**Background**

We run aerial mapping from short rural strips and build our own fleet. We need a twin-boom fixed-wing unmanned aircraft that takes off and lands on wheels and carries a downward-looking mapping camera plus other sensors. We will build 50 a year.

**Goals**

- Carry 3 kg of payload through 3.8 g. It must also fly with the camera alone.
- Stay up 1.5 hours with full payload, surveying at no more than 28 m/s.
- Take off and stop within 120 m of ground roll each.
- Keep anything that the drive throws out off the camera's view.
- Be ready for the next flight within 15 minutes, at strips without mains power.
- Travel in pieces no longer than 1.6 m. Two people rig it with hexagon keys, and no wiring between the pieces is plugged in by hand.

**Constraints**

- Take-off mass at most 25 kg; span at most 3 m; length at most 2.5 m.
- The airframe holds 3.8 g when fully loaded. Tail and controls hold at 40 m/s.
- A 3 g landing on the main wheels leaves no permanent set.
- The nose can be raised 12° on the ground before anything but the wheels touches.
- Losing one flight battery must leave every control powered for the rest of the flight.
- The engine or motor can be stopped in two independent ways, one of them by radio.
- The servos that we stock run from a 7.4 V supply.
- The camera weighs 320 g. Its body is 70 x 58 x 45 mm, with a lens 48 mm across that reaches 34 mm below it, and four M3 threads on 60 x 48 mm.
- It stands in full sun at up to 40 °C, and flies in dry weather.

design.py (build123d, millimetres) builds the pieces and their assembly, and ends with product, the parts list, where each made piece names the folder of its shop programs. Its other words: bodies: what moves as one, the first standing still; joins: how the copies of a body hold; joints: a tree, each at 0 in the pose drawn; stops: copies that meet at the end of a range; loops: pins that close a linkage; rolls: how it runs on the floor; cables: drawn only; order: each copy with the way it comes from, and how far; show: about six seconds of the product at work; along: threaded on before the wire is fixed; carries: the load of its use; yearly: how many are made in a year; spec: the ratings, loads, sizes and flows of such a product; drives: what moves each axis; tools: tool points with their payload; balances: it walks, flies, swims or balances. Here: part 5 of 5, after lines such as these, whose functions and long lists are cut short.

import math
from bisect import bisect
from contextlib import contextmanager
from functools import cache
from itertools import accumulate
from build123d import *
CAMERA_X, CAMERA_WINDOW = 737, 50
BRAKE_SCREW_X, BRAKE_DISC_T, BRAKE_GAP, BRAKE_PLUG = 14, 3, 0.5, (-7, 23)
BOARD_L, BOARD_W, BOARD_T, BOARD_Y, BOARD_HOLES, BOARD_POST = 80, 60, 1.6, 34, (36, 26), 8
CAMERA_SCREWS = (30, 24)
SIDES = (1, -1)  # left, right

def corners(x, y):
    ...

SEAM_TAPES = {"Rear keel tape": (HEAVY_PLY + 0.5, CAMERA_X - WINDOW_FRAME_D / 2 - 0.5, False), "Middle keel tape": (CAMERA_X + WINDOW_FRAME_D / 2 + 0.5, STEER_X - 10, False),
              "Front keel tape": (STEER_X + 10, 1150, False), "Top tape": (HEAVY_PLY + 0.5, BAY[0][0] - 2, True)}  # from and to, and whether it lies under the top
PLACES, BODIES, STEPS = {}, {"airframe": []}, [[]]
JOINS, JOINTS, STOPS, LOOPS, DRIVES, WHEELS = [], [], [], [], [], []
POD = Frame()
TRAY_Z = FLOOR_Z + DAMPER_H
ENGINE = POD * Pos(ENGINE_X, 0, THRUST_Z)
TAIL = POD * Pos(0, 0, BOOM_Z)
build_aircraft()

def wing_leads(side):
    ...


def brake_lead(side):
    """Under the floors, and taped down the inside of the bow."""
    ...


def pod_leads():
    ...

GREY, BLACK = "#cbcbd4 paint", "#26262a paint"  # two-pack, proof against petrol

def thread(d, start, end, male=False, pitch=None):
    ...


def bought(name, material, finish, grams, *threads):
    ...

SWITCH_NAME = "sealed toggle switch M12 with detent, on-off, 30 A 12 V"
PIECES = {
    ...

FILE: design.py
    "Brake plug": bought("sealed two-pole plug 3 A, keyed", "PA6", "#2f5fa8 plastic", 4),
    "Steering bush": bought("flanged plain bush 8 x 10 x 10, flange 15, plastic", "filled pa6 with solid lubricant", "dark grey plastic", 0.55),
    "Tee nut M6": bought("round-flange blind nut M6 x 9 for bonding, steel", "mild steel", "zinc steel", 3.8, thread(6, (0, 0, -7.7), (0, 0, 1.3))),
    "Tee nut M4": bought("round-flange blind nut M4 x 5 for bonding, steel", "mild steel", "zinc steel", 1.7, thread(4, (0, 0, -3.9), (0, 0, 1.1))),
    "Wing screw": bought("knurled thumb screw M6 x 45, with collar, hexagon socket and locking patch, head 24 x 15", "stainless steel 303", "stainless steel", 35, thread(6, (0, 0, 0), (0, 0, -45), True)),
    "Board standoff": bought("hexagon standoff M3 x 8, female-female, 5.5 across flats, brass", "brass", "brass", 1.41,
                             *(thread(3, (0, 0, z), (0, 0, BOARD_POST / 2)) for z in (0, BOARD_POST))),
    "Wing socket": bought("eight-pole blind-mate wing socket 24 x 10, 10 A, keyed", "PA6", "green plastic", 3),
    "Wing plug": bought("eight-pole blind-mate wing plug 24 x 10, 10 A, keyed", "PA6", "green plastic", 3),
    "Tail lead socket": bought("six-pole blind-mate socket 16 x 8, 6 A, keyed", "PA6", "black plastic", 1.5),
    "Tail lead plug": bought("six-pole blind-mate plug 16 x 8, 6 A, keyed", "PA6", "black plastic", 1.5),
    "Wing plug mount": bought("floating mount for a plug 24 x 10, soft rubber sleeve", "rubber EPDM", "black rubber", 1.1),
    "Tail plug mount": bought("floating mount for a plug 16 x 8, soft rubber sleeve", "rubber EPDM", "black rubber", 0.8),
    "Ignition fuse": bought("mini blade fuse 5 A in a holder with a keyed two-pole socket", "PA6", "black plastic", 8),
    "Fuel filler": bought("self-closing filler valve for petrol, with cap, M12 x 1, 4 mm nipple", "aluminium", "aluminium", 7, thread(12, (0, 0, -0.5), (0, 0, -10), True, 1)),
    "Switch": bought(SWITCH_NAME, "brass", "nickel plated", 20, thread(12, (0, 0, 0.5), (0, 0, 12), True, 1)),
    "Switch lever": bought(SWITCH_NAME, "brass", "chrome", 4),
    "Panel nut": bought("panel nut M12 x 1, 14 across flats", "brass", "nickel plated", 1.2, thread(12, (0, 0, 0), (0, 0, 2.5), pitch=1)),
    "Battery pack": bought("lithium pack 2S 7.4 V 8 Ah, with protection board, thermistor and XT30 socket", "ABS", "blue plastic", 390),
    "Pack plug": bought("two-pole plug XT30, 30 A, keyed", "PA6", "yellow plastic", 1.5),
    "Battery pad": bought("self-adhesive foam strip 96 x 9 x 3", "foam", "black foam", 0.4),
    "Tank pad": bought("self-adhesive foam strip 80 x 30 x 3, proof against petrol", "foam", "black foam", 1.1),
    "Window glass": bought("coated optical window 56 x 2", "glass", "clear", 12),
    **{name: bought("glass-fibre seam tape 20 mm, laid in resin", "fabric", "white fabric", round(0.011 * (x1 - x0), 1)) for name, (x0, x1, _) in SEAM_TAPES.items()},
    "Autopilot": bought("autopilot module 5 V 2.5 W, with inertial, barometric and airspeed sensors", "ABS", "black plastic", 75),
    "Telemetry radio": bought("telemetry and command radio 900 MHz, 5 V 4 W", "aluminium", "aluminium", 25),
    "Satellite receiver": bought("satellite receiver module 5 V 0.5 W", "aluminium", "aluminium", 25),
    "Mast antenna": bought("helical satellite antenna 25 x 45, M10 stud", "ASA", GREY, 22, thread(10, (0, 0, 0), (0, 0, -10), True)),
    "Whip aerial": bought("half-wave whip aerial 900 MHz, bulkhead base", "TPE", "black rubber", 10),
    "Pitot probe": bought("pitot-static probe, side mounting", "aluminium", "aluminium", 12),
    "Camera": bought("mapping camera 24 MP with 25 mm lens, 5 V 4 W", "aluminium", "black paint", 320, *(thread(3, (*p, 0), (*p, 7)) for p in corners(*CAMERA_SCREWS))),
    "Tank strap": bought("hook-and-loop strap 20 x 550", "fabric", "black fabric", 8),
    "Battery strap": bought("hook-and-loop strap 20 x 210, hook side", "fabric", "black fabric", 3),
    "Battery strap flap": bought("hook-and-loop strap 20 x 185, loop side", "fabric", "black fabric", 2.7),
    "Ignition strap": bought("hook-and-loop strap 20 x 200", "fabric", "black fabric", 3),
    "Lead grommet": bought("sleeve grommet for a 5 mm hole", "rubber EPDM", "black rubber", 0.15),
    "Vent grommet": bought("sleeve grommet for an 8 mm hole", "rubber NBR", "black rubber", 0.3),
    "Split grommet": bought("split grommet for a 25 mm hole and a 6 mm lead", "rubber NBR", "black rubber", 3.7),
    "Blanking plug": bought("rubber blanking plug 8 mm", "rubber EPDM", "grey rubber", 0.3),
}

product = {
    "name": "Twin-boom fixed-wing UAV",
    "yearly": 50,
    "pieces": PIECES,
    "bodies": BODIES,
    "joins": JOINS,  # every screw in metal that has no lock nut goes in with threadlocker
    "joints": JOINTS,
    "stops": STOPS,
    "loops": LOOPS,
    "drives": DRIVES,
    "rolls": {"along": [1, 0, 0], "wheels": WHEELS},
    "balances": True,
    "tools": [{"on": "Payload tray-1", "at": [CAMERA_X, 0, TRAY_Z], "payload_kg": 3}],
    "carries": [{"on": ["Payload tray-1"], "newtons": 112}],  # the payload at 3.8 g
    # Servo rail, 7.4 V: packs A and B, a pair of diodes each, so that either can carry it alone; master switch, 30 A fuse; 4 A in flight, 20.5 A with every servo stalled and the brakes on.
    #   Each servo has its own fuse and its own plus core from the board, so a short costs that servo alone: 3 A for 2.6 A at stall; steering 5 A for 3.5 A.
    #   Left wing plug: left aileron and rudder servos. Right wing plug: right aileron, rudder and elevator servos. Each boom has a plug at both ends.
    #   Steering plug: steering servo. Throttle plug: throttle servo, and the input of the kill switch. Each servo has its driver and encoder inside.
    #   Brake plugs: one coil each, 0.7 A, switched by a transistor on the board; one 2 A fuse for both, so that they never pull to one side.
    # 5 V rail, 3 A: step-down converter on the board, on its own 3 A fuse ahead of the servo rail's, to the autopilot.
    #   That reads each pack's voltage ahead of its diode, feeds radio, receiver and camera, and gives all pulses back to the board.
    #   Receiver to the mast antenna, radio to the whip, pitot probe by a twin hose to the autopilot.
    # Ignition, 7.4 V, 0.9 A: pack C, 5 A fuse, ignition switch, kill switch, ignition box; from it two plug leads, and the lead of the Hall sensor.
    #   Either switch stops the engine; the master switch cuts every servo, and so opens the kill switch too.
    # Each lead is one jacket round its cores (plus, minus and the pulses), without the small plug that a servo or module comes with
    # Fuel: filler to tank, tank to carburettor; the tank vents over a loop, and out under the belly. All joints lie behind the tank, in drained bays.
    #   Each hose is tied on its barb with wire
    "cables": [*pod_leads(), *(lead for side in SIDES for lead in (*wing_leads(side), brake_lead(side)))],
    "order": STEPS[0],
    "show": [
        {"move": {"left aileron": 20, "right aileron": 20, "left rudder": -25, "right rudder": -25, "steering": 30, "elevator": -25, "propeller": 360,
                  "left brake": BRAKE_GAP, "right brake": BRAKE_GAP}, "seconds": 1},
        {"move": {"left aileron": -20, "right aileron": -20, "left rudder": 25, "right rudder": 25, "steering": -30, "elevator": 25, "propeller": 1080}, "seconds": 1.5},
        {"move": {"left aileron": 0, "right aileron": 0, "left rudder": 0, "right rudder": 0, "steering": 0, "elevator": 0, "throttle": 37, "propeller": 1800,
                  "left brake": 0, "right brake": 0}, "seconds": 1},
        {"move": {"roll": 900, "elevator": 15, "propeller": 5400}, "seconds": 2.5, "steady": True},
    ],
    "spec": {"grams": 16000, "volts": 7.4},
}
